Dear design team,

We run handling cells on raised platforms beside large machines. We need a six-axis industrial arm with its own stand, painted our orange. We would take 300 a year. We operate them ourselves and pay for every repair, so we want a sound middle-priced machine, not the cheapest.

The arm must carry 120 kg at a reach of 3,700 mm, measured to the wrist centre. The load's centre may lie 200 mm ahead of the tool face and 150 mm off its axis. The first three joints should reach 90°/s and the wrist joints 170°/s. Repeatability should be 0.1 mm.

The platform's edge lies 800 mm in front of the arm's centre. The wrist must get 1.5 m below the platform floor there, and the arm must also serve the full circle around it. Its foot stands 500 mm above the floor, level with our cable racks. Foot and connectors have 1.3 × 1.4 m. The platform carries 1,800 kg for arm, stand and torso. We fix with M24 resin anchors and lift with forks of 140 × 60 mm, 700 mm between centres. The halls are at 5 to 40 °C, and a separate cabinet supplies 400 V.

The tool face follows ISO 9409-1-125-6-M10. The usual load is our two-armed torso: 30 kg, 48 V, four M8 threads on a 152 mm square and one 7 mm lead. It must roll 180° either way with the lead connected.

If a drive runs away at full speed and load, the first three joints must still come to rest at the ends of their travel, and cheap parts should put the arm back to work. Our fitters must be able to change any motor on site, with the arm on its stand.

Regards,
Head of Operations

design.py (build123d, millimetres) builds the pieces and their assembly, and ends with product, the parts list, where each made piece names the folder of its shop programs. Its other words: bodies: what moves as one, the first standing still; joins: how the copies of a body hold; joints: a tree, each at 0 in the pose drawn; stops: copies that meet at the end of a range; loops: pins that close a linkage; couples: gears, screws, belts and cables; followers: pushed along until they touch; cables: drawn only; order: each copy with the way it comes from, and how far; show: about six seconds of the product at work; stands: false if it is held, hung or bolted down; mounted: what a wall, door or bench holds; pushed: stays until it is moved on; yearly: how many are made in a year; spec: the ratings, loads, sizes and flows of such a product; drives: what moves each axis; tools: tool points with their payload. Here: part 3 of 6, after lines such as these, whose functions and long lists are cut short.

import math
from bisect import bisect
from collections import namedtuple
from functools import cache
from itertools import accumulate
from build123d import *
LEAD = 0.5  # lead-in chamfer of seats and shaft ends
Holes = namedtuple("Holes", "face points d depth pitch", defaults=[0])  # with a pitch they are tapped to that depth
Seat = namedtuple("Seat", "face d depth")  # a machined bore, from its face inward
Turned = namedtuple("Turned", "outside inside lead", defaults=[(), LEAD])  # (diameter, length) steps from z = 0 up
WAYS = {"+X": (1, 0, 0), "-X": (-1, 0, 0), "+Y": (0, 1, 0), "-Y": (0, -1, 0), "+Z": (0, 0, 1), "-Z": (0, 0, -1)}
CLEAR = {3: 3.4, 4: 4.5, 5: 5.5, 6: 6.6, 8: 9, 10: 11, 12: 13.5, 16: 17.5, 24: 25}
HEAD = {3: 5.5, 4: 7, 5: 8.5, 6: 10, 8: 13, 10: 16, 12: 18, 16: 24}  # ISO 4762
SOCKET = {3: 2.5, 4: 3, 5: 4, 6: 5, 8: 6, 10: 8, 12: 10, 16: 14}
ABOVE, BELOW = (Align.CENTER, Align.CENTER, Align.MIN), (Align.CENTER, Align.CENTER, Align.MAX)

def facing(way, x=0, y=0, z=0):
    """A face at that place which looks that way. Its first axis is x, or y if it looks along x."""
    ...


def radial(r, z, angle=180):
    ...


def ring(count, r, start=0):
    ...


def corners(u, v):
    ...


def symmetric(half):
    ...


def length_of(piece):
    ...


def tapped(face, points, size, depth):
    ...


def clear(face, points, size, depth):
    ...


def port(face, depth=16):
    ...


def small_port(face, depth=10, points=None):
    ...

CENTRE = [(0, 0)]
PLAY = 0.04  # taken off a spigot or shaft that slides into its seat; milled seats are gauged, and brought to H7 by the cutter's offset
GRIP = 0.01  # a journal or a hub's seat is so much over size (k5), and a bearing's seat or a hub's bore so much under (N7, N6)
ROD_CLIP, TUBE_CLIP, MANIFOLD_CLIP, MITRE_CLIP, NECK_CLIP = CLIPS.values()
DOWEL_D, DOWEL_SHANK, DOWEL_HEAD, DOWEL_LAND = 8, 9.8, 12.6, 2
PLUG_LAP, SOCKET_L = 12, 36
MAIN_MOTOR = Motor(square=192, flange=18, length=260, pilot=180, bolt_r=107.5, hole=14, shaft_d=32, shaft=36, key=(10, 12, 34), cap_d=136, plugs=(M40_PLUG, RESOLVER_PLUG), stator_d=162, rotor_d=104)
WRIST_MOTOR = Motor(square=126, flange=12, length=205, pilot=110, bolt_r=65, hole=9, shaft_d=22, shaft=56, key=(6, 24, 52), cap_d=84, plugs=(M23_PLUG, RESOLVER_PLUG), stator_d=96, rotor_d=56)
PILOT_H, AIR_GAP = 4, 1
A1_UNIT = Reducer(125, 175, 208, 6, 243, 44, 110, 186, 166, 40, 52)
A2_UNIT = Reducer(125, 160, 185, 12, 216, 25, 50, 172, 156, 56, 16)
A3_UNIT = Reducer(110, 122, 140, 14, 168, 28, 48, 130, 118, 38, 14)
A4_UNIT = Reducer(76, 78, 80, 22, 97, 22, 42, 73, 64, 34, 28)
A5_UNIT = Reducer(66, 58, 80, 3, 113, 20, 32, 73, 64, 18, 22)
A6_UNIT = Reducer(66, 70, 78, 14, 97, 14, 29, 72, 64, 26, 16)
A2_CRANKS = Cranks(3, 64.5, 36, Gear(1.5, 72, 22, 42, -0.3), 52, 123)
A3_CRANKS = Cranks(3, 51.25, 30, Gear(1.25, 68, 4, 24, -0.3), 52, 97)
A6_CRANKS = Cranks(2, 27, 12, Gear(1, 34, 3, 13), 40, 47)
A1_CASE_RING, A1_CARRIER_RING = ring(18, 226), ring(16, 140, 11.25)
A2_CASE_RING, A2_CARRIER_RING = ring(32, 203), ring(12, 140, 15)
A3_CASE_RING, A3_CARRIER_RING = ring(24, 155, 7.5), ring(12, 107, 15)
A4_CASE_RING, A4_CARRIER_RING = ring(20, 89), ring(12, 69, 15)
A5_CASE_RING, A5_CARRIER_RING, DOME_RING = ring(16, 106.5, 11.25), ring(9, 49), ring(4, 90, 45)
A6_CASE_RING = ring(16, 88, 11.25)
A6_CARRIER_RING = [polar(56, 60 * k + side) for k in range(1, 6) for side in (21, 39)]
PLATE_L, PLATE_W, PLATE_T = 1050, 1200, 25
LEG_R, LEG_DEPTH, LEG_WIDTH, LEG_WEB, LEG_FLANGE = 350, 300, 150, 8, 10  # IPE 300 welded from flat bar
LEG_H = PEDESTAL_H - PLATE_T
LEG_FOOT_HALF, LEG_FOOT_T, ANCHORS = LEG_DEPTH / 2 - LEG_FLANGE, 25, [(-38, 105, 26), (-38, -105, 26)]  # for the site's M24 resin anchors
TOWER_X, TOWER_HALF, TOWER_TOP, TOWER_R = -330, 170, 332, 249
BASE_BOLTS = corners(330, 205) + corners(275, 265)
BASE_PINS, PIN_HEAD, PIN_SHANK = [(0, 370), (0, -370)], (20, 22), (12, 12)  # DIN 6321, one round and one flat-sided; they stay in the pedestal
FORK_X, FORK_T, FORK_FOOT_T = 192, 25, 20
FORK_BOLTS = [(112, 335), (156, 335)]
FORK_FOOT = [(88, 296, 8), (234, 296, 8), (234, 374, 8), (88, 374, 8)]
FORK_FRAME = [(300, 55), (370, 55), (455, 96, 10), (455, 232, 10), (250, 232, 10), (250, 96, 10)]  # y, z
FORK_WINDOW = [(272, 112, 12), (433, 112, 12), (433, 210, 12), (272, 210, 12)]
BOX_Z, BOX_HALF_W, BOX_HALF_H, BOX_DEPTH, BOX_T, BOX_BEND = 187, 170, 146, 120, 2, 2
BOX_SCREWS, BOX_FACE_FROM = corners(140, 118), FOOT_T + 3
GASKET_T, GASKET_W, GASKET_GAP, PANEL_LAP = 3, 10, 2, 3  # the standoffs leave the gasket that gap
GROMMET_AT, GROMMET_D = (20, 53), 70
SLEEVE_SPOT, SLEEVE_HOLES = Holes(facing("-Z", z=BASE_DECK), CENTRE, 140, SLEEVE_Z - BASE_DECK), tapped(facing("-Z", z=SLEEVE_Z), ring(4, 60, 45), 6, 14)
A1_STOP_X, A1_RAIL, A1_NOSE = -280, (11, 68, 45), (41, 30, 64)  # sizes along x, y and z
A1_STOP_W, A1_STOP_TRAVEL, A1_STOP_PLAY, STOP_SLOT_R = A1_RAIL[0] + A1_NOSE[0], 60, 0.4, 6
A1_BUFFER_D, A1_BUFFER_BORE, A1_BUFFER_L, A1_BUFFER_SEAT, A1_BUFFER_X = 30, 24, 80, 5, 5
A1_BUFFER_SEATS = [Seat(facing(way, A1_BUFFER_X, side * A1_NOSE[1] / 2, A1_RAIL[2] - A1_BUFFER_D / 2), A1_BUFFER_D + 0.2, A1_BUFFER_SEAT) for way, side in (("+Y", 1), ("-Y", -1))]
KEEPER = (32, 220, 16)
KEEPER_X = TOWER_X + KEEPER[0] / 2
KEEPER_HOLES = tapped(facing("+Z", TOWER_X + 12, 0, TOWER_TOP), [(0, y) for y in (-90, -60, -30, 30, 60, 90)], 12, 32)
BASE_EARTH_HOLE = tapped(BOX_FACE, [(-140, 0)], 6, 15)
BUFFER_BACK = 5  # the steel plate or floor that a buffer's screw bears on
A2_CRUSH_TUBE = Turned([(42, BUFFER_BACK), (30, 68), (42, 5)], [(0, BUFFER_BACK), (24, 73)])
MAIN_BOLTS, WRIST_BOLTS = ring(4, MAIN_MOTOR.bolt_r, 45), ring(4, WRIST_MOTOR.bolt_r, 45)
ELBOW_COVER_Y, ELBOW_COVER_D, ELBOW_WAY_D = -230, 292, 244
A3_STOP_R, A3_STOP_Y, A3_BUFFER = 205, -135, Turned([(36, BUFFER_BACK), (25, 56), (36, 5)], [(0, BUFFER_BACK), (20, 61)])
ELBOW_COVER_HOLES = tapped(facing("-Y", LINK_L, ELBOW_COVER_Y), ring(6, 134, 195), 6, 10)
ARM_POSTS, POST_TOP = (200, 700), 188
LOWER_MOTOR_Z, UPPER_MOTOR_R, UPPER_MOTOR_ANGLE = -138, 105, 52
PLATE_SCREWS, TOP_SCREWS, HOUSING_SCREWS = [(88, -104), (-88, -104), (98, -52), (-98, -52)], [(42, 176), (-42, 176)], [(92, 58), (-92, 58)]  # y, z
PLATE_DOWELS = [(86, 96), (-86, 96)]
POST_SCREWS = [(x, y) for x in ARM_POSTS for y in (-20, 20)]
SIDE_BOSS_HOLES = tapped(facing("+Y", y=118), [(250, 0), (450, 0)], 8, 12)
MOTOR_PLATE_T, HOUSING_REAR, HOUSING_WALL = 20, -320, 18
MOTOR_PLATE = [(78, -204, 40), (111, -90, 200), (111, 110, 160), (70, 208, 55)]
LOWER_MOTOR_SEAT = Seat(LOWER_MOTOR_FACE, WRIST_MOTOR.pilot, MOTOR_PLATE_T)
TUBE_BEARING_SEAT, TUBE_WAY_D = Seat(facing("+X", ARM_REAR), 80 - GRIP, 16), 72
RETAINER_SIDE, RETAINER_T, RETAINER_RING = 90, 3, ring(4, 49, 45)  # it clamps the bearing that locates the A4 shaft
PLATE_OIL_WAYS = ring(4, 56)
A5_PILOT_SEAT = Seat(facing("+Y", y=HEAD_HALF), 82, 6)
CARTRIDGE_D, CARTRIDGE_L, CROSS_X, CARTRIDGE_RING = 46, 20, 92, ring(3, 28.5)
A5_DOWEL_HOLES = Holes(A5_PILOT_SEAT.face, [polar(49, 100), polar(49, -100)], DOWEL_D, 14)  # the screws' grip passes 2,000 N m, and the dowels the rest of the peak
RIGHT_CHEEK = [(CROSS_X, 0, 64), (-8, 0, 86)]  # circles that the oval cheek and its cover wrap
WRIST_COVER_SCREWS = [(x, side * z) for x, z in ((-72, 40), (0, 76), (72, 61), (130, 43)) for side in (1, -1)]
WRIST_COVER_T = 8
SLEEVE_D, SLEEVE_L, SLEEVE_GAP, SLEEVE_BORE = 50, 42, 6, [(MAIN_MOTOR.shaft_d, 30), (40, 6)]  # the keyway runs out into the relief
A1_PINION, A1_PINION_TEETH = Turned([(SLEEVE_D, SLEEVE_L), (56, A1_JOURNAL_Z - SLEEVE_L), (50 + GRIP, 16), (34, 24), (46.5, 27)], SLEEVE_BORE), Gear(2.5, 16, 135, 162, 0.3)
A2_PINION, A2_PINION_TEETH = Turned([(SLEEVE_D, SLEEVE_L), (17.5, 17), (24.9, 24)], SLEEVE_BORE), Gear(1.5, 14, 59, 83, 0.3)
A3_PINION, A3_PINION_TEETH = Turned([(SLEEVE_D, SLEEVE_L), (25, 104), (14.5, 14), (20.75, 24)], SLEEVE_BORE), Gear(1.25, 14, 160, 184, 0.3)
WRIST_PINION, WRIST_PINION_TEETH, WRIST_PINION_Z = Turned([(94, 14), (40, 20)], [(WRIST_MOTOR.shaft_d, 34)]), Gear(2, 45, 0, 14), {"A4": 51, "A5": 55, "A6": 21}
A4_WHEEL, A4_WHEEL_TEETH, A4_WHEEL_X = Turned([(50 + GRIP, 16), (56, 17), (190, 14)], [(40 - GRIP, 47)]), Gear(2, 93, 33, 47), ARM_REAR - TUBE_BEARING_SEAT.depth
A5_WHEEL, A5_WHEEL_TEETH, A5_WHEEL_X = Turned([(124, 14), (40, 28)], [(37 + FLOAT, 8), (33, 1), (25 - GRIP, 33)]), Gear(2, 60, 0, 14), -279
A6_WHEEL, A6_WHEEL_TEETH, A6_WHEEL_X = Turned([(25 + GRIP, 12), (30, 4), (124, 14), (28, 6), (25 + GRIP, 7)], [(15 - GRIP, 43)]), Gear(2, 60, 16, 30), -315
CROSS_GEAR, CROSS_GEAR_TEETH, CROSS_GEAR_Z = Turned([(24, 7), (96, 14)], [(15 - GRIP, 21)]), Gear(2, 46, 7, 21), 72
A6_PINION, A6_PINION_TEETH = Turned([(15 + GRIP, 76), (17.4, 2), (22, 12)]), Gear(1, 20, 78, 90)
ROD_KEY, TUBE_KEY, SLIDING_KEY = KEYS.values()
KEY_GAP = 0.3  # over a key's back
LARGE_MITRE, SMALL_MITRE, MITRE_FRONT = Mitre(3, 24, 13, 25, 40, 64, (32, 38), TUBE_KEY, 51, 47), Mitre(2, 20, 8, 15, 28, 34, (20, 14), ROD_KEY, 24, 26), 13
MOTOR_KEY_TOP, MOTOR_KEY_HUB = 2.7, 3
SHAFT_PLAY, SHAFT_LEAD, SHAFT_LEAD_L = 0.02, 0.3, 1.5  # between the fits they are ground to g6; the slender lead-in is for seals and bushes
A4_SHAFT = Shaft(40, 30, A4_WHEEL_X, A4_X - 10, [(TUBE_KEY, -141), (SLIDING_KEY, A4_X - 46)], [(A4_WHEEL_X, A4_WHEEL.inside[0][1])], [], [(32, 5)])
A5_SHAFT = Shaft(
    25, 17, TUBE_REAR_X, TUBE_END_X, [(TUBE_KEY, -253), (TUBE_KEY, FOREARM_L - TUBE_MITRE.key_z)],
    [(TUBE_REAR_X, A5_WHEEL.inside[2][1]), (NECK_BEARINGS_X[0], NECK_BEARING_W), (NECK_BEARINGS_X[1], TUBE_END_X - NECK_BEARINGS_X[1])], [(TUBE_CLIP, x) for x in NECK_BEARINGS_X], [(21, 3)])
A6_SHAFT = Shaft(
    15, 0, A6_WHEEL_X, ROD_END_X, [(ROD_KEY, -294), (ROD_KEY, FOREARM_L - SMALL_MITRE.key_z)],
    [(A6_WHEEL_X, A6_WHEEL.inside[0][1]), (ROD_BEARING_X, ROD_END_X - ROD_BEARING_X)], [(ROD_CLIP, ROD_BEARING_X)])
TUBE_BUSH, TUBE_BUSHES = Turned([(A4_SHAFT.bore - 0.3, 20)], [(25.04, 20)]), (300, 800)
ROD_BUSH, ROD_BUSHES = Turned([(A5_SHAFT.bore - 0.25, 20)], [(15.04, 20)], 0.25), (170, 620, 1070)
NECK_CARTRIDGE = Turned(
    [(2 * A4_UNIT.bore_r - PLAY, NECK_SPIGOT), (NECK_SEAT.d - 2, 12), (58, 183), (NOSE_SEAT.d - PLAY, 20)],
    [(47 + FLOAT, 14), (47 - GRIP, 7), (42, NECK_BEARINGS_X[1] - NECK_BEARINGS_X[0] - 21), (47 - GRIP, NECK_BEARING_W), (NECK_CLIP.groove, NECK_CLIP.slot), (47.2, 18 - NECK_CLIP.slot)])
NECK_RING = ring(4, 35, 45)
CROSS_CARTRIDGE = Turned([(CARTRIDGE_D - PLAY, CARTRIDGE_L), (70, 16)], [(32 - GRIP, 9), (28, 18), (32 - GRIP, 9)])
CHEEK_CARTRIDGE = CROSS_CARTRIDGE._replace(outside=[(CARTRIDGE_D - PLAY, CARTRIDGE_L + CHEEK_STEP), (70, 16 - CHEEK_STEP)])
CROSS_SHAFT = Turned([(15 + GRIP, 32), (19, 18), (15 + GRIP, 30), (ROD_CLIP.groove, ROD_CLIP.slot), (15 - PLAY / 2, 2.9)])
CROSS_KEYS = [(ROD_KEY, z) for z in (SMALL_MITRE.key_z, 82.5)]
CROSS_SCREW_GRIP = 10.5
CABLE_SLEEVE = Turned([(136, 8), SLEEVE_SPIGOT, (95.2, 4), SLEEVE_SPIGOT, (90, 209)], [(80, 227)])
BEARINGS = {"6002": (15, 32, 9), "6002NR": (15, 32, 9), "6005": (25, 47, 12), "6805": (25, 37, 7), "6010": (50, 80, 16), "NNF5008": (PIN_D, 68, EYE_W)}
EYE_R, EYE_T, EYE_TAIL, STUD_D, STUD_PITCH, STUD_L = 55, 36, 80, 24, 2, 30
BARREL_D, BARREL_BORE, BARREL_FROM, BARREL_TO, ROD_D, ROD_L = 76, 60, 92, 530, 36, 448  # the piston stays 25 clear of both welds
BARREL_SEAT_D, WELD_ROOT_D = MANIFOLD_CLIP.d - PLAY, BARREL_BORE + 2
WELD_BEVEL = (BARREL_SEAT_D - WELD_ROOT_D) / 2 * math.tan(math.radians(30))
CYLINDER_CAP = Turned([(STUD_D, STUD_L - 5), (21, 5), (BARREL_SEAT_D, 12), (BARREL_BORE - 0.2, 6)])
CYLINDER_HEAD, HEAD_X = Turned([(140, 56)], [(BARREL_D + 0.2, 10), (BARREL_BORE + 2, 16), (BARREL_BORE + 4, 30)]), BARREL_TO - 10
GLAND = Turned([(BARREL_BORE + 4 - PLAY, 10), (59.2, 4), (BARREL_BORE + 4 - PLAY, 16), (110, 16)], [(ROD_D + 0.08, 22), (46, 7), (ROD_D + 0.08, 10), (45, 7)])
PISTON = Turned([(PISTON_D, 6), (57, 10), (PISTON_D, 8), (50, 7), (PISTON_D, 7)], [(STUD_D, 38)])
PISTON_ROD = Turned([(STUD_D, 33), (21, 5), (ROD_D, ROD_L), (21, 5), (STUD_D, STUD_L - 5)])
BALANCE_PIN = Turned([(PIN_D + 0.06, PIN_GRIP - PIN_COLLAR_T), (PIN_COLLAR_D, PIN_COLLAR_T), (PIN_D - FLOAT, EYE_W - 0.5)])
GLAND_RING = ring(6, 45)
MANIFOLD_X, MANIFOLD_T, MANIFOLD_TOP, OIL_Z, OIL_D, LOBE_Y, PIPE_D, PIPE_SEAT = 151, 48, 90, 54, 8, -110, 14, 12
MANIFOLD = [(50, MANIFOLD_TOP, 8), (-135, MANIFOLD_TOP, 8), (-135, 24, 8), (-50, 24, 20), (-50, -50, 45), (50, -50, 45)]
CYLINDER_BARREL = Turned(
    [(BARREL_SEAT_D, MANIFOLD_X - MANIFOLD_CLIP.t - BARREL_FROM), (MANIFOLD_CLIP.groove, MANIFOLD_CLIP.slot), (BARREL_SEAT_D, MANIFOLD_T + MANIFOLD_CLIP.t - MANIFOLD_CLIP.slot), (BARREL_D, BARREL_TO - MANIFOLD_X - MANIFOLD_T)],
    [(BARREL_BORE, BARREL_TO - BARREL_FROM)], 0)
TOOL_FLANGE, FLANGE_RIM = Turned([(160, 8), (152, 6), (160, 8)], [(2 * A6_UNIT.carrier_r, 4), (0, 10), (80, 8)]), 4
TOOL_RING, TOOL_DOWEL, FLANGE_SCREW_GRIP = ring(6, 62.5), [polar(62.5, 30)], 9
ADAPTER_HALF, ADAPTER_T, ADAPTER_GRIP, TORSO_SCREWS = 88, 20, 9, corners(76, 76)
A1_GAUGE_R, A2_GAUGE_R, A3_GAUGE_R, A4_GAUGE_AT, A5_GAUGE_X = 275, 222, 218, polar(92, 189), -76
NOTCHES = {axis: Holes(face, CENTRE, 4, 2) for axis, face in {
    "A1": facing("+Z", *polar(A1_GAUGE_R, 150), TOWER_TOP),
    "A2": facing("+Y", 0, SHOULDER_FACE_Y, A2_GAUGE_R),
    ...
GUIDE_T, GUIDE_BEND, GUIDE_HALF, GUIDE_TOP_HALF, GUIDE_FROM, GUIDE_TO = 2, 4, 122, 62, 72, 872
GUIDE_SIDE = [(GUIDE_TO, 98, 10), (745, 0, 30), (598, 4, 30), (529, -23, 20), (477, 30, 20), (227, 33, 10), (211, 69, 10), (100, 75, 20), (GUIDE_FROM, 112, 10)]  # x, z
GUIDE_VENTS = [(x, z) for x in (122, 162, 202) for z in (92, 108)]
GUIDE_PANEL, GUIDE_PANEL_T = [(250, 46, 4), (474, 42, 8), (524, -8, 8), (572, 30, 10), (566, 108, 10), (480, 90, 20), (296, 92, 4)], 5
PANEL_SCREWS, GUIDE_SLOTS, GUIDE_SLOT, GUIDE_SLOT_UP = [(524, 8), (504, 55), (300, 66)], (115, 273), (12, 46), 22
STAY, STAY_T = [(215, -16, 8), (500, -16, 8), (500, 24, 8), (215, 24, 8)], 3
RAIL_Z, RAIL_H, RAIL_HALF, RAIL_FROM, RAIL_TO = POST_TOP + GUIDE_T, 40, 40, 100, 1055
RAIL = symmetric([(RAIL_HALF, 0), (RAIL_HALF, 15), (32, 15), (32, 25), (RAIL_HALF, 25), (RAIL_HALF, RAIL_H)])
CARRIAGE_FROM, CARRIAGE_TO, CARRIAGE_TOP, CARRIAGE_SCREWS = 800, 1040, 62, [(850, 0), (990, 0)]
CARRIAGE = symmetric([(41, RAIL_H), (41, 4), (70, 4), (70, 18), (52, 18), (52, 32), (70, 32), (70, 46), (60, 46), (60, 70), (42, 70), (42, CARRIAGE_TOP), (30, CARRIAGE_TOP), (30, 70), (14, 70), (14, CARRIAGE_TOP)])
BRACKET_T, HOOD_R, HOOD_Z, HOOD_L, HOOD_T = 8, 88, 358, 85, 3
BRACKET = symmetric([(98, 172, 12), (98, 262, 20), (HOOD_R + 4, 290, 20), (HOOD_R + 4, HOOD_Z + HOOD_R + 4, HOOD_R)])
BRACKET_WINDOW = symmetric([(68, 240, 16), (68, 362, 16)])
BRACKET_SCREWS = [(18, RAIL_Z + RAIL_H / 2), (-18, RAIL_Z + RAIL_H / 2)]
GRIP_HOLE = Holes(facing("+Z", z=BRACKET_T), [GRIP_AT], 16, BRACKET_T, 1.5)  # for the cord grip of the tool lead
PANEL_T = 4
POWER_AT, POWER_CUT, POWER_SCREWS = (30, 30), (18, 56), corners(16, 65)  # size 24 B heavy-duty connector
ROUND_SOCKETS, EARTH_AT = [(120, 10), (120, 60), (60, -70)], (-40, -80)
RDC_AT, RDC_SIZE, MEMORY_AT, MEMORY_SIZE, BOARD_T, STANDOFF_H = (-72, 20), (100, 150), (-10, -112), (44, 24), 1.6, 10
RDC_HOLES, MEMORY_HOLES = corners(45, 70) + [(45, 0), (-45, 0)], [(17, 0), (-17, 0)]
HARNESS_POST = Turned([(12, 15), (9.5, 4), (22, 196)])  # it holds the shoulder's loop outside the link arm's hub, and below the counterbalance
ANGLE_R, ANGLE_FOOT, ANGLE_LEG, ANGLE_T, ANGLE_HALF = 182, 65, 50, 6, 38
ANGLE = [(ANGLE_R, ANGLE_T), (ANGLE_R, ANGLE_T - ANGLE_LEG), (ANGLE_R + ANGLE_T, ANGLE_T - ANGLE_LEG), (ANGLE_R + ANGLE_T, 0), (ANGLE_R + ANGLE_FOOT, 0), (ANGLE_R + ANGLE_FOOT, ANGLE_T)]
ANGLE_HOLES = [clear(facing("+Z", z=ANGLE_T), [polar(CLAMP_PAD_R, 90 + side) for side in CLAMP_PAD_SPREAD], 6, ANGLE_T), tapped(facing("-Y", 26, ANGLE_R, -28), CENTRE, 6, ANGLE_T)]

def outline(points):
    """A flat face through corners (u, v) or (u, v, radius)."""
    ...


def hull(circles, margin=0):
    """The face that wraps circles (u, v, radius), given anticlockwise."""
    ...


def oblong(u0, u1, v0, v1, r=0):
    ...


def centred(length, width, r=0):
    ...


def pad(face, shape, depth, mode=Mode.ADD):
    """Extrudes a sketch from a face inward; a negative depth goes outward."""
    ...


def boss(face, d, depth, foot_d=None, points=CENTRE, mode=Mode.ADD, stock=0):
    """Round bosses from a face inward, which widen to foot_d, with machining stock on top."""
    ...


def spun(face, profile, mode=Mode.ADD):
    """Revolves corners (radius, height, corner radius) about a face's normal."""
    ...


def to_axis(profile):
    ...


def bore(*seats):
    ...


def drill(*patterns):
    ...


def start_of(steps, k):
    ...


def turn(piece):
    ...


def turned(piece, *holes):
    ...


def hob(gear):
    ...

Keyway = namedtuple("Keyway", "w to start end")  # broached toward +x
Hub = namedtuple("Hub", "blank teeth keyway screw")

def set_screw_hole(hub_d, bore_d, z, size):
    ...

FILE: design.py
def shaft_keyway(key, d, start, end):
    return Keyway(key.w, d / 2 + key.h - key.seat + KEY_GAP, start, end)


SLEEVE_KEYWAY = Keyway(MAIN_MOTOR.key[0], MAIN_MOTOR.shaft_d / 2 + MOTOR_KEY_HUB, 0, SLEEVE_BORE[0][1])
SLEEVE_SCREW = set_screw_hole(SLEEVE_D, MAIN_MOTOR.shaft_d, 10, 6)
HUBS = {
    "A1 pinion": Hub(A1_PINION, A1_PINION_TEETH, SLEEVE_KEYWAY, SLEEVE_SCREW),
    "A2 pinion": Hub(A2_PINION, A2_PINION_TEETH, SLEEVE_KEYWAY, SLEEVE_SCREW),
    "A3 pinion": Hub(A3_PINION, A3_PINION_TEETH, SLEEVE_KEYWAY, SLEEVE_SCREW),
    "Wrist pinion": Hub(WRIST_PINION, WRIST_PINION_TEETH, Keyway(WRIST_MOTOR.key[0], WRIST_MOTOR.shaft_d / 2 + MOTOR_KEY_HUB, 0, 34), set_screw_hole(40, WRIST_MOTOR.shaft_d, 24, 6)),
    "A4 wheel": Hub(A4_WHEEL, A4_WHEEL_TEETH, shaft_keyway(TUBE_KEY, A4_SHAFT.d, 0, 47), set_screw_hole(56, A4_SHAFT.d, 26, 6)),
    "A5 wheel": Hub(A5_WHEEL, A5_WHEEL_TEETH, shaft_keyway(TUBE_KEY, A5_SHAFT.d, 0, 42), set_screw_hole(40, A5_SHAFT.d, 28, 6)),
    "A6 wheel": Hub(A6_WHEEL, A6_WHEEL_TEETH, shaft_keyway(ROD_KEY, A6_SHAFT.d, 0, 43), set_screw_hole(28, A6_SHAFT.d, 33, 4)),
    "Cross gear": Hub(CROSS_GEAR, CROSS_GEAR_TEETH, shaft_keyway(ROD_KEY, A6_SHAFT.d, 0, 21), None),
}


def keyed_gear(hub):
    with BuildPart() as gear:
        turn(hub.blank)
        pad(Plane.XY.offset(hub.keyway.end), oblong(0, hub.keyway.to, -hub.keyway.w / 2, hub.keyway.w / 2), hub.keyway.end - hub.keyway.start, Mode.SUBTRACT)
        if hub.screw:
            drill(hub.screw)
        hob(hub.teeth)
    return gear.part


def make_a1_pinion():
    return keyed_gear(HUBS["A1 pinion"])


def make_a2_pinion():
    return keyed_gear(HUBS["A2 pinion"])


def make_a3_pinion():
    return keyed_gear(HUBS["A3 pinion"])


def make_wrist_pinion():
    return keyed_gear(HUBS["Wrist pinion"])


def make_a4_wheel():
    return keyed_gear(HUBS["A4 wheel"])


def make_a5_wheel():
    return keyed_gear(HUBS["A5 wheel"])


def make_a6_wheel():
    return keyed_gear(HUBS["A6 wheel"])


def make_cross_gear():
    return keyed_gear(HUBS["Cross gear"])


def key_shape(width, length):
    return hull([(side * (length - width) / 2, 0, width / 2) for side in (1, -1)])


def keyseats(d, keys, start):
    for key, z in keys:
        pad(radial(d / 2 + LEAD, z - start, 0), key_shape(key.w, key.length), key.seat + LEAD, Mode.SUBTRACT)


def shaft_steps(shaft):
    lands = [(x, shaft.d + GRIP, length) for x, length in shaft.fits] + [(x - clip.slot, clip.groove, clip.slot) for clip, x in shaft.clips]
    outside, at = [], shaft.rear
    for x, d, length in [*sorted(lands), (shaft.front, 0, 0)]:
        outside += [step for step in ((shaft.d - SHAFT_PLAY, x - at), (d, length)) if step[1] > 1e-6]
        at = x + length
    return Turned(outside, [(shaft.bore, shaft.front - shaft.rear - sum(deep for _, deep in shaft.seats)), *shaft.seats], SHAFT_LEAD)


def drive_shaft(shaft):
    with BuildPart() as part:
        turn(steps := shaft_steps(shaft))
        r = steps.outside[0][0] / 2
        for end in (facing("-Z"), top_of(steps)):
            spun(end, [(r - SHAFT_LEAD, 0), (r + SHAFT_LEAD, -2 * SHAFT_LEAD_L), (r + SHAFT_LEAD, 0)], Mode.SUBTRACT)
        for k, (d, _) in enumerate(shaft.seats, 1):  # each seat ends in the drill's point
            spun(Plane.XY.offset(start_of(steps.inside, k)), [(0, 0), (d / 2, 0), (0, -0.3 * d)], Mode.SUBTRACT)
        keyseats(shaft.d, shaft.keys, shaft.rear)
    return part.part


def make_a4_shaft():
    return drive_shaft(A4_SHAFT)


def make_a5_shaft():
    return drive_shaft(A5_SHAFT)


def make_a6_shaft():
    return drive_shaft(A6_SHAFT)


def make_a6_pinion():
    with BuildPart() as pinion:
        turn(A6_PINION)
        keyseats(SMALL_MITRE.bore, CROSS_KEYS[:1], MITRE_FRONT)
        hob(A6_PINION_TEETH)
    return pinion.part


def make_cross_shaft():
    with BuildPart() as shaft:
        turn(CROSS_SHAFT)
        keyseats(SMALL_MITRE.bore, CROSS_KEYS, MITRE_FRONT)
    return shaft.part


def top_of(piece):
    return facing("+Z", z=length_of(piece))


CROSS_CARTRIDGE_HOLES = [clear(top_of(CROSS_CARTRIDGE), CARTRIDGE_RING, 5, 16), Holes(top_of(CROSS_CARTRIDGE), CARTRIDGE_RING, 9.5, 16 - CROSS_SCREW_GRIP)]
CHEEK_CARTRIDGE_HOLES = clear(top_of(CHEEK_CARTRIDGE), CARTRIDGE_RING, 5, CHEEK_CARTRIDGE.outside[1][1])
NECK_CARTRIDGE_HOLES = [  # for its screws, and through the nose for their key and the oil
    clear(facing("-Z", z=NECK_CARTRIDGE.outside[0][1]), NECK_RING, 5, NECK_CARTRIDGE.outside[1][1]), Holes(top_of(NECK_CARTRIDGE), NECK_RING, 6, NECK_CARTRIDGE.outside[3][1]),
]
POST_CLAMP_HOLE, POST_TOMMY_HOLE = tapped(top_of(HARNESS_POST), CENTRE, 6, 12), Holes(radial(HARNESS_POST.outside[2][0] / 2, length_of(HARNESS_POST) - 30), CENTRE, 6, HARNESS_POST.outside[2][0])
CABLE_SLEEVE_HOLES = clear(facing("-Z"), SLEEVE_HOLES.points, 6, CABLE_SLEEVE.outside[0][1])
FLANGE_WEB = length_of(TOOL_FLANGE) - FLANGE_RIM
TOOL_FLANGE_HOLES = [
    clear(top_of(TOOL_FLANGE), A6_CARRIER_RING, 8, FLANGE_WEB), Holes(top_of(TOOL_FLANGE), A6_CARRIER_RING, 14, FLANGE_WEB - FLANGE_SCREW_GRIP),
    tapped(top_of(TOOL_FLANGE), TOOL_RING, 10, FLANGE_WEB), Holes(top_of(TOOL_FLANGE), TOOL_DOWEL, 10, FLANGE_WEB),
]
CAP_BREATHER = tapped(facing("-Z", -25, 0, STUD_L), CENTRE, 5, 7)
CAP_VENT = Holes(CAP_BREATHER.face, CENTRE, 4, length_of(CYLINDER_CAP) - STUD_L)
HEAD_OIL_Z = 21
HEAD_HOLES = tapped(top_of(CYLINDER_HEAD), GLAND_RING, 10, 20)
HEAD_PLUG = small_port(radial(68, HEAD_OIL_Z, 90))
HEAD_PIPE_SEAT = Seat(facing("-Z", 0, OIL_Z), PIPE_D, PIPE_SEAT)
HEAD_WAYS = [
    Holes(HEAD_PIPE_SEAT.face, CENTRE, OIL_D - 2, HEAD_OIL_Z), Holes(HEAD_PLUG.face.offset(2), CENTRE, 16, 2), Holes(HEAD_PLUG.face, CENTRE, OIL_D, 39), HEAD_PLUG,
]
PIN_THREAD = tapped(top_of(BALANCE_PIN), CENTRE, 20, 30)
GLAND_HOLES = clear(top_of(GLAND), GLAND_RING, 10, 16)


def make_cross_cartridge():
    return turned(CROSS_CARTRIDGE, *CROSS_CARTRIDGE_HOLES)


def make_cheek_cartridge():
    return turned(CHEEK_CARTRIDGE, CHEEK_CARTRIDGE_HOLES)


def make_neck_cartridge():
    return turned(NECK_CARTRIDGE, *NECK_CARTRIDGE_HOLES)


def make_tube_bush():
    return turned(TUBE_BUSH)


def make_rod_bush():
    return turned(ROD_BUSH)


def make_harness_post():
    return turned(HARNESS_POST, POST_CLAMP_HOLE, POST_TOMMY_HOLE)


def make_cable_sleeve():
    return turned(CABLE_SLEEVE, CABLE_SLEEVE_HOLES)


def make_tool_flange():
    return turned(TOOL_FLANGE, *TOOL_FLANGE_HOLES, NOTCHES["A6"])


# ---------------------------------------------------------------- counterbalance


def weld_bevel(face):
    spun(face, [(WELD_ROOT_D / 2, 0), (BARREL_SEAT_D / 2, -WELD_BEVEL), (BARREL_D / 2, -WELD_BEVEL), (BARREL_D / 2, 0)], Mode.SUBTRACT)


def make_cylinder_cap():
    with BuildPart() as cap:
        turn(CYLINDER_CAP)
        weld_bevel(facing("+Z", z=start_of(CYLINDER_CAP.outside, 3)))
        drill(CAP_VENT, CAP_BREATHER)
    return cap.part


def make_cylinder_head():
    with BuildPart() as head:
        turn(CYLINDER_HEAD)
        bore(HEAD_PIPE_SEAT)
        drill(HEAD_HOLES, *HEAD_WAYS)
    return head.part


def make_gland():
    return turned(GLAND, GLAND_HOLES)


def make_piston():
    return turned(PISTON)


def make_piston_rod():
    return turned(PISTON_ROD)


def make_balance_pin():
    return turned(BALANCE_PIN, PIN_THREAD)


def tube(d, bore_d, length):
    with BuildPart() as part:
        Cylinder(d / 2, length, align=ABOVE)
        Cylinder(bore_d / 2, length, align=ABOVE, mode=Mode.SUBTRACT)
    return part.part


def make_cylinder_barrel():
    with BuildPart() as barrel:
        turn(CYLINDER_BARREL)
        weld_bevel(facing("-Z"))
    return barrel.part


PIPE_X = MANIFOLD_X + MANIFOLD_T - PIPE_SEAT
PIPE_END = [(PIPE_D - PLAY, 3), (11.6, 2)]  # an O-ring seals each end in its seat
OIL_PIPE = Turned([*PIPE_END, (PIPE_D - PLAY, 8), (16, HEAD_X + PIPE_SEAT - PIPE_X - 26.5), (PIPE_D - PLAY, 8), *PIPE_END[::-1]])
OIL_PIPE = OIL_PIPE._replace(inside=[(OIL_D, length_of(OIL_PIPE))])


def make_oil_pipe():
    return turned(OIL_PIPE)


EYE = [(0, 0, EYE_R), (EYE_TAIL - 4, -16, 4), (EYE_TAIL - 4, 16, 4)]
EYE_SEAT = Seat(facing("+Z", z=EYE_T / 2), BEARINGS["NNF5008"][1] - 2 * GRIP, EYE_T)  # N7
EYE_NIPPLE = tapped(facing("-X", -EYE_R), CENTRE, 6, 8)
EYE_GREASE_WAY = Holes(EYE_NIPPLE.face, CENTRE, 3, EYE_R - EYE_SEAT.d / 2 + 1)
EYE_THREAD = Holes(facing("+X", EYE_TAIL), CENTRE, STUD_D, STUD_L + 4, STUD_PITCH)


def make_cylinder_eye():
    with BuildPart() as eye:
        pad(EYE_SEAT.face, hull(EYE), EYE_T)
        bore(EYE_SEAT)
        drill(EYE_THREAD, EYE_GREASE_WAY, EYE_NIPPLE)
    return eye.part


MANIFOLD_SEAT = Seat(facing("+Z", z=MANIFOLD_T), MANIFOLD_CLIP.d, MANIFOLD_T)
MANIFOLD_PIPE_SEAT = Seat(facing("+Z", 0, OIL_Z, MANIFOLD_T), PIPE_D, PIPE_SEAT)
SPOT = 2  # sealing faces are sunk so far into the cut edges
ACCUMULATOR_PORTS = [port(facing("+Y", 0, MANIFOLD_TOP - SPOT, MANIFOLD_T / 2), 15), port(facing("+Z", LOBE_Y, OIL_Z, MANIFOLD_T), 15)]
MANIFOLD_PLUGS = [small_port(facing(side, corner[0], OIL_Z, MANIFOLD_T / 2).offset(-SPOT)) for side, corner in zip(("+X", "-X"), MANIFOLD)]
MANIFOLD_SPOTS = [Holes(holes.face.offset(SPOT), CENTRE, d, SPOT) for holes, d in zip([ACCUMULATOR_PORTS[0], *MANIFOLD_PLUGS], (38, 22, 22))]
MANIFOLD_FRONT_WAYS = [ACCUMULATOR_PORTS[1], Holes(MANIFOLD_SEAT.face, [(0, OIL_Z), (LOBE_Y, OIL_Z)], OIL_D - 2, MANIFOLD_T / 2)]
MANIFOLD_SIDE_WAYS = [ACCUMULATOR_PORTS[0], Holes(ACCUMULATOR_PORTS[0].face, CENTRE, OIL_D - 1, MANIFOLD_TOP - SPOT - OIL_Z), *[Holes(plug.face, CENTRE, OIL_D, 95) for plug in MANIFOLD_PLUGS], *MANIFOLD_PLUGS]
GAUGE_PORT, BURST_PORT = (small_port(facing("-Z", y, OIL_Z)) for y in (-68, LOBE_Y))
MANIFOLD_REAR_WAYS = [*[Holes(holes.face, CENTRE, OIL_D - 2, MANIFOLD_T / 2) for holes in (GAUGE_PORT, BURST_PORT)], GAUGE_PORT, BURST_PORT]


def make_manifold():
    with BuildPart() as block:
        pad(MANIFOLD_SEAT.face, outline(MANIFOLD), MANIFOLD_T)
        bore(MANIFOLD_SEAT, MANIFOLD_PIPE_SEAT)
        drill(*MANIFOLD_SPOTS, *MANIFOLD_FRONT_WAYS, *MANIFOLD_SIDE_WAYS, *MANIFOLD_REAR_WAYS)
    return block.part


# ---------------------------------------------------------------- plates, sheet and profiles
# A flat piece lies on z = 0: its outline, its thickness, the windows and holes that are cut with it, and the holes that are drilled.

Flat = namedtuple("Flat", "shape t windows holes drilled", defaults=[(), (), ()])


def cut(points, size):
    return [(u, v, CLEAR[size]) for u, v in points]


def shifted(points, by):
    return [(u + by[0], v + by[1]) for u, v in points]


PANEL_TOP, PANEL_SIZE = facing("+Z", z=PANEL_T), (2 * (BOX_HALF_W + PANEL_LAP), 2 * (BOX_HALF_H + PANEL_LAP))
BOARD_POINTS = shifted(RDC_HOLES, RDC_AT) + shifted(MEMORY_HOLES, MEMORY_AT)
PLATE_SEATS = [Seat(facing("+Z", z=MOTOR_PLATE_T), *TUBE_BEARING_SEAT[1:]), Seat(facing("+Z", 0, LOWER_MOTOR_Z, MOTOR_PLATE_T), *LOWER_MOTOR_SEAT[1:])]
RETAINER_HOLES = tapped(PLATE_SEATS[0].face, RETAINER_RING, 5, 15)
PLATE_DOWEL_HOLES = Holes(PLATE_SEATS[0].face, PLATE_DOWELS, DOWEL_D, MOTOR_PLATE_T)

FLATS = {
    "Pedestal plate": Flat(oblong(-PLATE_L / 2, PLATE_L / 2, -PLATE_W / 2, PLATE_W / 2, 4), PLATE_T, drilled=[tapped(facing("+Z", z=PLATE_T), BASE_BOLTS, 24, PLATE_T), Holes(facing("+Z", z=PLATE_T), BASE_PINS, PIN_SHANK[0], PLATE_T)]),
    "Leg foot": Flat(oblong(-LEG_WIDTH / 2, -LEG_WEB / 2, -LEG_FOOT_HALF, LEG_FOOT_HALF, 8), LEG_FOOT_T, holes=ANCHORS),
    "Fork frame": Flat(outline(FORK_FRAME), FORK_T, [outline(FORK_WINDOW)]),
    "Fork foot": Flat(outline(FORK_FOOT), FORK_FOOT_T, holes=cut(FORK_BOLTS, 16)),
    "Connector plate": Flat(
        centred(*PANEL_SIZE, 4), PANEL_T, [Pos(*POWER_AT) * oblong(-POWER_CUT[0], POWER_CUT[0], -POWER_CUT[1], POWER_CUT[1], 3)], cut(BOX_SCREWS, 6),
        [tapped(PANEL_TOP, shifted(POWER_SCREWS, POWER_AT), 4, PANEL_T), tapped(PANEL_TOP, BOARD_POINTS, 3, PANEL_T), tapped(PANEL_TOP, [EARTH_AT], 6, PANEL_T), Holes(PANEL_TOP, ROUND_SOCKETS, 25, PANEL_T, 1.5)]),
    "Box gasket": Flat(centred(*PANEL_SIZE, 4), GASKET_T, [centred(*[side - 2 * GASKET_W for side in PANEL_SIZE], 4)]),
    "Elbow cover": Flat(Face(Wire.make_circle(ELBOW_COVER_D / 2 - 0.4)), 12, drilled=[clear(facing("+Z", z=12), ELBOW_COVER_HOLES.points, 6, 12), port(facing("+Z", 60, 0, 12), 12)]),
    "Motor plate": Flat(
        outline(symmetric(MOTOR_PLATE)), MOTOR_PLATE_T, holes=[(0, 0, TUBE_WAY_D)],
        drilled=[clear(PLATE_SEATS[0].face, PLATE_SCREWS + TOP_SCREWS + HOUSING_SCREWS, 8, MOTOR_PLATE_T), Holes(PLATE_SEATS[0].face, HOUSING_SCREWS, 15, 9), tapped(PLATE_SEATS[1].face, WRIST_BOLTS, 8, MOTOR_PLATE_T),
                 RETAINER_HOLES, Holes(PLATE_SEATS[0].face, PLATE_OIL_WAYS, 10, MOTOR_PLATE_T), PLATE_DOWEL_HOLES]),
    "Bearing retainer": Flat(centred(RETAINER_SIDE, RETAINER_SIDE, 12), RETAINER_T, holes=[(0, 0, TUBE_WAY_D), *cut(RETAINER_RING, 5)]),
    "Wrist cover": Flat(hull(RIGHT_CHEEK), WRIST_COVER_T, holes=[(A5_GAUGE_X, 0, 20)], drilled=[clear(facing("+Z", z=WRIST_COVER_T), WRIST_COVER_SCREWS, 5, WRIST_COVER_T), small_port(facing("+Z", 46, 38, WRIST_COVER_T), WRIST_COVER_T)]),
    "Guide panel": Flat(outline(GUIDE_PANEL), GUIDE_PANEL_T, holes=cut(PANEL_SCREWS, 5)),
    "Cable stay": Flat(outline(STAY), STAY_T, holes=cut(SIDE_BOSS_HOLES.points, 8)),
    "Hose bracket": Flat(outline(BRACKET), BRACKET_T, [outline(BRACKET_WINDOW)], cut(BRACKET_SCREWS, 8), [GRIP_HOLE]),
}


def flat(piece, seats=(), chamfered=False):
    with BuildPart() as plate:
        top = facing("+Z", z=piece.t)
        pad(top, piece.shape, piece.t)
        if chamfered:
            chamfer(plate.faces().filter_by(Plane.XY).edges(), LEAD)
        for window in piece.windows:
            pad(top, window, piece.t, Mode.SUBTRACT)
        for u, v, d in piece.holes:
            boss(top, d, piece.t, points=[(u, v)], mode=Mode.SUBTRACT)
        bore(*seats)
        drill(*piece.drilled)
    return plate.part


def make_pedestal_plate():
    return flat(FLATS["Pedestal plate"], chamfered=True)


def make_leg_foot():
    return flat(FLATS["Leg foot"])


def make_fork_frame():
    return flat(FLATS["Fork frame"])


def make_fork_foot():
    return flat(FLATS["Fork foot"])


def make_connector_plate():
    return flat(FLATS["Connector plate"], chamfered=True)


def make_box_gasket():
    return flat(FLATS["Box gasket"])


def make_elbow_cover():
    return flat(FLATS["Elbow cover"])


def make_motor_plate():
    return flat(FLATS["Motor plate"], PLATE_SEATS, chamfered=True)


def make_bearing_retainer():
    return flat(FLATS["Bearing retainer"])


def make_wrist_cover():
    return flat(FLATS["Wrist cover"])


def make_guide_panel():
    return flat(FLATS["Guide panel"], chamfered=True)


def make_cable_stay():
    return flat(FLATS["Cable stay"])


def make_hose_bracket():
    return flat(FLATS["Hose bracket"])


def make_leg_web():
    with BuildPart() as web:
        Box(LEG_WEB, LEG_DEPTH - 2 * LEG_FLANGE, LEG_H, align=ABOVE)
    return web.part


def make_leg_flange():
    with BuildPart() as flange:
        Box(LEG_WIDTH, LEG_FLANGE, LEG_H, align=ABOVE)
    return flange.part


NOSE_FACE = facing("+X", A1_STOP_W / 2, 0, A1_NOSE[2] / 2)
STOP_RAIL_FACE = facing("-X", -A1_STOP_W / 2, 0, A1_RAIL[2] / 2)


def make_trailing_stop():
    with BuildPart() as stop:
        for face, (deep, *sides) in ((NOSE_FACE, A1_NOSE), (STOP_RAIL_FACE, A1_RAIL)):
            pad(face, centred(*sides), deep)
        bore(*A1_BUFFER_SEATS)
    return stop.part


def make_a1_buffer():
    return tube(A1_BUFFER_D, A1_BUFFER_BORE, A1_BUFFER_L)


CRUSH_FLOOR_HOLE = clear(facing("-Z"), CENTRE, 8, BUFFER_BACK)


def make_a2_crush_tube():
    return turned(A2_CRUSH_TUBE, CRUSH_FLOOR_HOLE)


def make_a3_buffer():
    return turned(A3_BUFFER, CRUSH_FLOOR_HOLE)


KEEPER_SCREW_HOLES = clear(KEEPER_HOLES.face.offset(KEEPER[2]), KEEPER_HOLES.points, KEEPER_HOLES.d, KEEPER[2])


def make_stop_keeper():
    with BuildPart() as keeper:
        with Locations((KEEPER_X, 0, TOWER_TOP)):
            Box(*KEEPER, align=ABOVE)
        drill(KEEPER_SCREW_HOLES)
    return keeper.part


BOX_FOLD, BOX_EAR = BOX_BEND + BOX_T, BOX_BEND - 0.2  # the walls' ears meet edge to edge, and are welded tight
BOX_SPACER_H = BOX_DEPTH + GASKET_GAP - BOX_T


def make_junction_box():
    with BuildPart() as box:
        floor, u, v = facing("+Z", z=BOX_T), BOX_HALF_W - BOX_FOLD, BOX_HALF_H - BOX_FOLD
        pad(floor, oblong(-u, u, -v, v), BOX_T)
        for angle, reach, half in ((0, u, v), (90, v, u), (180, u, v), (270, v, u)):
            wall = [(reach, 0), (reach + BOX_FOLD, 0, BOX_FOLD), (reach + BOX_FOLD, BOX_DEPTH), (reach + BOX_BEND, BOX_DEPTH), (reach + BOX_BEND, BOX_T, BOX_BEND), (reach, BOX_T)]
            extrude(Rot(0, 0, angle) * (Plane.XZ * outline(wall)), amount=half, both=True)
            extrude(Rot(0, 0, angle) * (Plane.XZ * oblong(reach + BOX_BEND, reach + BOX_FOLD, BOX_FOLD, BOX_DEPTH)), amount=half + BOX_EAR, both=True)
        boss(floor, GROMMET_D, BOX_T, points=[GROMMET_AT], mode=Mode.SUBTRACT)
        drill(clear(floor, BOX_SCREWS + BASE_EARTH_HOLE.points, 6, BOX_T))
    return box.part


GUIDE_KNEE = POST_TOP - (GUIDE_HALF - GUIDE_TOP_HALF)
VENT, GUIDE_NOTCH_X, GUIDE_NOTCH_UP = (6, 28), 235, 16  # the notch clears the elbow on the right


def make_guide_cover():
    mitre = GUIDE_T * math.tan(math.radians(22.5))
    inner = [(GUIDE_HALF, -40), (GUIDE_HALF, GUIDE_KNEE, GUIDE_BEND), (GUIDE_TOP_HALF, POST_TOP, GUIDE_BEND)]
    outer = [(GUIDE_HALF + GUIDE_T, -40), (GUIDE_HALF + GUIDE_T, GUIDE_KNEE + mitre, GUIDE_BEND + GUIDE_T), (GUIDE_TOP_HALF + mitre, RAIL_Z, GUIDE_BEND + GUIDE_T)]
    with BuildPart() as cover:
        pad(facing("+X", GUIDE_TO), outline(symmetric(outer) + symmetric(inner)[::-1]), GUIDE_TO - GUIDE_FROM)
        side = facing("-Y", y=-2 * GUIDE_HALF)
        pad(side, outline([(GUIDE_FROM, RAIL_Z + 1), (GUIDE_TO, RAIL_Z + 1), *GUIDE_SIDE]), 4 * GUIDE_HALF, Mode.INTERSECT)
        pad(facing("+X", GUIDE_NOTCH_X, -GUIDE_HALF, GUIDE_KNEE), Rot(0, 0, 45) * oblong(-200, GUIDE_NOTCH_UP, -150, 20), GUIDE_NOTCH_X, Mode.SUBTRACT)
        for vent in GUIDE_VENTS:
            pad(side, Pos(*vent) * key_shape(*VENT), 4 * GUIDE_HALF, Mode.SUBTRACT)
        slope = Plane((0, GUIDE_HALF, GUIDE_KNEE), x_dir=WAYS["+X"], z_dir=(0, 1, 1))
        for x in GUIDE_SLOTS:
            pad(slope, Pos(x, -GUIDE_SLOT_UP) * key_shape(*GUIDE_SLOT), -GUIDE_T, Mode.SUBTRACT)
        drill(clear(facing("+Z", z=RAIL_Z), POST_SCREWS, 8, GUIDE_T), clear(side, PANEL_SCREWS, 5, 4 * GUIDE_HALF))
    return cover.part


RAIL_TOP = facing("+Z", z=RAIL_Z + RAIL_H)
RAIL_HOLES = [clear(RAIL_TOP, POST_SCREWS, 8, RAIL_H), tapped(RAIL_TOP, CARRIAGE_SCREWS, 8, 21), tapped(facing("+X", RAIL_TO), BRACKET_SCREWS, 8, 20)]
CARRIAGE_HOLES = clear(facing("+Z", z=RAIL_Z + CARRIAGE_TOP), CARRIAGE_SCREWS, 8, CARRIAGE_TOP - RAIL_H)


def make_guide_rail():
    with BuildPart() as rail:
        pad(facing("+X", RAIL_TO, 0, RAIL_Z), outline(RAIL), RAIL_TO - RAIL_FROM)
        drill(*RAIL_HOLES)
    return rail.part


def make_guide_carriage():
    with BuildPart() as carriage:
        pad(facing("+X", CARRIAGE_TO, 0, RAIL_Z), outline(CARRIAGE), CARRIAGE_TO - CARRIAGE_FROM)
        drill(CARRIAGE_HOLES)
    return carriage.part


def make_harness_angle():
    with BuildPart() as angle:
        pad(facing("+X", ANGLE_HALF), outline(ANGLE), 2 * ANGLE_HALF)
        drill(*ANGLE_HOLES)
    return angle.part


def make_bracket_hood():
    with BuildPart() as hood:
        Cylinder(HOOD_R, HOOD_L, align=ABOVE)
        Cylinder(HOOD_R - HOOD_T, HOOD_L, align=ABOVE, mode=Mode.SUBTRACT)
        split(bisect_by=facing("+Y"))
    return hood.part


ADAPTER_TOP, ADAPTER_SPIGOT = facing("+Z", z=ADAPTER_T), (TOOL_FLANGE.inside[-1][0] - PLAY, 5)
ADAPTER = oblong(-ADAPTER_HALF, ADAPTER_HALF, -ADAPTER_HALF, ADAPTER_HALF, 12)
ADAPTER_HOLES = [clear(ADAPTER_TOP, TOOL_RING, 10, ADAPTER_T), Holes(ADAPTER_TOP, TOOL_RING, 18, ADAPTER_T - ADAPTER_GRIP), clear(ADAPTER_TOP, TORSO_SCREWS, 8, ADAPTER_T), Holes(ADAPTER_TOP, TOOL_DOWEL, 10.1, ADAPTER_T)]


def make_torso_adapter():
    with BuildPart() as adapter:
        pad(ADAPTER_TOP, ADAPTER, ADAPTER_T)
        r, high = ADAPTER_SPIGOT[0] / 2, ADAPTER_SPIGOT[1]
        spun(Plane.XY, to_axis([(r, 0), (r, LEAD - high), (r - LEAD, -high)]))
        drill(*ADAPTER_HOLES)
    return adapter.part


def board(size, holes):
    with BuildPart() as part:
        Box(*size, BOARD_T, align=ABOVE)
        drill(Holes(facing("+Z", z=BOARD_T), holes, 3.2, BOARD_T))
    return part.part


def make_resolver_board():
    return board(RDC_SIZE, RDC_HOLES)


def make_memory_board():
    return board(MEMORY_SIZE, MEMORY_HOLES)


# ---------------------------------------------------------------- bought: servomotors
# The mounting face is z = 0, the shaft points to +z and the plugs sit on +y.


def motor_room(motor):
    """Radius of the brake's room, and the depths at which winding, brake and resolver end."""
    return motor.square * 0.38, [-motor.length * share for share in (0.62, 0.8, 0.9)]


def motor_plugs(motor):
    """Mouths of the angled power and resolver sockets, which look toward the flange."""
    return [(side * motor.square * 0.14, (motor.square + plug[0]) / 2 + 1, SOCKET_L - motor.length * 0.8) for side, plug in zip((1, -1), motor.plugs)]


def make_motor_housing(motor):
    half, (r, (winding, brake, resolver)) = motor.square / 2, motor_room(motor)
    groove = motor.bolt_r * math.sqrt(0.5) - motor.hole * 0.9

    def fluted(side):
        corner = [(side, groove, 2), (groove, groove, 4), (groove, side, 2)]
        return outline([(*tuple(Vector(u, v).rotate(Axis.Z, 90 * k))[:2], c) for k in range(4) for u, v, c in corner])

    with BuildPart() as housing:
        pad(Plane.XY, oblong(-half, half, -half, half, motor.square * 0.16), motor.flange)
        drill(Holes(Plane.XY, ring(4, motor.bolt_r, 45), motor.hole, motor.flange))
        boss(Plane.XY.offset(PILOT_H), motor.pilot - PLAY, PILOT_H)
        pad(Plane.XY, fluted(half - 3), -winding)
        pad(Plane.XY, fluted(motor.square * 0.44), -resolver + 3)
        for (x, y, z), (_, _, d) in zip(motor_plugs(motor), motor.plugs):
            boss(facing("+Y", x, y + d / 2 + 1, z - SOCKET_L), d + 3, d + 20)
            boss(facing("+Z", x, y, z), d, SOCKET_L)
        shaft, stator = motor.shaft_d / 2 + 0.05, motor.stator_d / 2
        spun(Plane.XY, to_axis([(shaft, PILOT_H), (shaft, -motor.flange), (stator, -motor.flange), (stator, winding), (r, winding), (r, brake), (r * 0.6, brake), (r * 0.6, resolver)]), Mode.SUBTRACT)
    return housing.part


def make_motor_cap(motor):
    end, half = motor_room(motor)[1][2] - 3, motor.cap_d / 2
    with BuildPart() as cap:
        pad(Plane.XY.offset(end), centred(motor.cap_d + 4, motor.cap_d + 4, half / 4), 8)
        spun(Plane.XY, to_axis([(half, end), (half, 4 - motor.length, 4), (motor.cap_d / 5, 2 - motor.length), (motor.cap_d / 5, -motor.length)]))
        for u, v in corners(0.84 * half, 0.84 * half):
            head = facing("-Z", u, v, end - 12)
            boss(head, HEAD[4], 4)
            pad(head, hexagon(SOCKET[4]), 2, Mode.SUBTRACT)
    return cap.part


def make_motor_plug(d, length, socket_d):
    """The socket's mouth is z = 0; the coupling nut laps over it."""
    with BuildPart() as plug:
        spun(Plane.XY, to_axis([(socket_d / 2, 0), (socket_d / 2, -PLUG_LAP), (d / 2, -PLUG_LAP, 1), (d / 2, 6, 1), (d / 2 - 2, 6), (d / 2 - 2, length - PLUG_LAP, 4)]))
    return plug.part


def motor_ring(r, bore_r, top, bottom):
    with BuildPart() as part:
        spun(Plane.XY, [(bore_r, top), (r, top), (r, bottom), (bore_r, bottom)])
    return part.part


def make_motor_stator(motor):
    return motor_ring(motor.stator_d / 2, motor.rotor_d / 2 + AIR_GAP, -motor.flange, motor_room(motor)[1][0])


def make_motor_brake(motor):
    r, (winding, brake, _) = motor_room(motor)
    return motor_ring(0.9 * r, 0.3 * r, winding - 6, brake)


def make_motor_resolver(motor):
    r, (_, brake, resolver) = motor_room(motor)
    return motor_ring(0.6 * r, 0.3 * r, brake - 6, resolver)


def make_motor_rotor(motor):
    r, (winding, _, resolver) = motor.rotor_d / 2, motor_room(motor)[1]
    shaft, (width, start, end) = motor.shaft_d / 2, motor.key
    with BuildPart() as rotor:
        spun(Plane.XY, to_axis([(shaft - 1, motor.shaft), (shaft, motor.shaft - 1), (shaft, -motor.flange - 0.1), (r, -motor.flange - 0.1), (r, winding), (shaft, winding), (shaft, resolver + 0.1)]))
        pad(radial(shaft + MOTOR_KEY_TOP, (start + end) / 2, 0), key_shape(width, end - start), 6)
    return rotor.part


# ---------------------------------------------------------------- bought: cycloidal reducers
# The discs' lobes, their eccentrics, the case's pins and the units' own seals aren't drawn; the discs, which orbit,
# and the main bearings, each drawn as one ring, go round with the carrier


def case_holes(unit, points, size):
    return clear(facing("+Z", z=unit.flange_to), points, size, unit.flange_to - unit.flange_from)


Gearbox = namedtuple("Gearbox", "unit case_holes carrier_holes posts post_d cranks")
CARRIER_FACE = facing("-Z")
NECK_HOLES = tapped(CARRIER_FACE, NECK_RING, 5, 10)
GEARBOXES = {
    "A1": Gearbox(A1_UNIT, [case_holes(A1_UNIT, A1_CASE_RING, 16)], tapped(CARRIER_FACE, A1_CARRIER_RING, 16, 29), ring(6, 120), 64, None),
    "A2": Gearbox(A2_UNIT, [case_holes(A2_UNIT, A2_CASE_RING, 12)], tapped(CARRIER_FACE, A2_CARRIER_RING, 16, 29), ring(3, 108, 60), 80, A2_CRANKS),
    "A3": Gearbox(A3_UNIT, [case_holes(A3_UNIT, A3_CASE_RING, 10)], clear(CARRIER_FACE, A3_CARRIER_RING, 12, A3_UNIT.length), A3_CARRIER_RING, 21, A3_CRANKS),
    "A4": Gearbox(A4_UNIT, [case_holes(A4_UNIT, A4_CASE_RING, 6), NOTCHES["A4"]], tapped(CARRIER_FACE, A4_CARRIER_RING, 8, 15), ring(8, 49), 18, None),
    "A5": Gearbox(A5_UNIT, [case_holes(A5_UNIT, A5_CASE_RING, 6), tapped(facing("+Z", z=A5_UNIT.flange_to), DOME_RING, 5, 12)], clear(CARRIER_FACE, A5_CARRIER_RING, 8, A5_UNIT.length), A5_CARRIER_RING, 17, None),
    "A6": Gearbox(A6_UNIT, [case_holes(A6_UNIT, A6_CASE_RING, 6)], tapped(CARRIER_FACE, A6_CARRIER_RING, 8, 14), ring(6, 50, 30), 20, A6_CRANKS),
}
DISC_GAP, CAM_RISE = 1, 4
RING_POCKET = (44, 46, 22)  # width, height and depth of the pockets between the A1 screws


def rear_plate(unit):
    return round(unit.length * 0.78)


def make_reducer_case(axis):
    unit, holes = GEARBOXES[axis][:2]
    r = unit.case_r - PLAY / 2
    with BuildPart() as case:
        spun(Plane.XY, [(unit.race_r, unit.case_from), (r, unit.case_from), (r, unit.length - 1), (r - 1, unit.length), (unit.race_r, unit.length)])
        spun(Plane.XY, [(unit.race_r, unit.flange_from), (unit.flange_r, unit.flange_from, 1), (unit.flange_r, unit.flange_to, 1), (unit.race_r, unit.flange_to)])
        drill(*holes)
        if unit is A2_UNIT:
            spun(Plane.XY.offset(unit.length), [(0, 1), (unit.race_r, 1), (unit.race_r, 0), (r - 1, 0), (r - 1, 3.5), (0, 3.5)])
            drill(Holes(Plane.XY.offset(unit.length + 4), ring(6, 120), 40, 4))
        if unit is A1_UNIT:
            width, high, deep = RING_POCKET
            with Locations((0, 0, unit.flange_from)), PolarLocations(unit.flange_r, len(A1_CASE_RING), 180 / len(A1_CASE_RING)):
                Box(2 * deep, width, high, align=ABOVE, mode=Mode.SUBTRACT)
    return case.part


def make_reducer_carrier(axis):
    unit, _, holes, posts, post_d, cranks = GEARBOXES[axis]
    r, collar = unit.carrier_r - PLAY / 2, unit.case_from - 0.2
    with BuildPart() as carrier:
        spun(Plane.XY, to_axis([(r - LEAD, 0), (r, LEAD), (r, collar), (unit.plate_r, collar), (unit.plate_r, unit.front)]))
        boss(facing("+Z", z=unit.length), post_d, unit.length - unit.front, points=posts)
        boss(facing("+Z", z=unit.length), 2 * unit.plate_r, unit.length - rear_plate(unit))
        if unit is A5_UNIT:
            boss(Plane.XY, A5_PILOT_SEAT.d - PLAY, PILOT_H)
            drill(A5_DOWEL_HOLES._replace(face=CARRIER_FACE))
        if unit is A4_UNIT:
            drill(NECK_HOLES)
        boss(facing("+Z", z=unit.length), 2 * unit.bore_r - GRIP, unit.length + PILOT_H, mode=Mode.SUBTRACT)
        if cranks:
            boss(CARRIER_FACE, 2 * cranks.recess_r, cranks.gear.end + 1, mode=Mode.SUBTRACT)
            drill(Holes(CARRIER_FACE, ring(cranks.count, cranks.r), cranks.d + 0.1, unit.length))
        drill(holes)
    return carrier.part


def main_bearing_places(axis):
    unit = GEARBOXES[axis].unit
    return unit.front - round(unit.length * 0.15), rear_plate(unit)


def make_reducer_bearing(axis):
    unit = GEARBOXES[axis].unit
    return tube(2 * unit.race_r - 0.1, 2 * unit.plate_r, round(unit.length * 0.15))


def disc_t(unit):
    return (rear_plate(unit) - unit.front - DISC_GAP) / 2
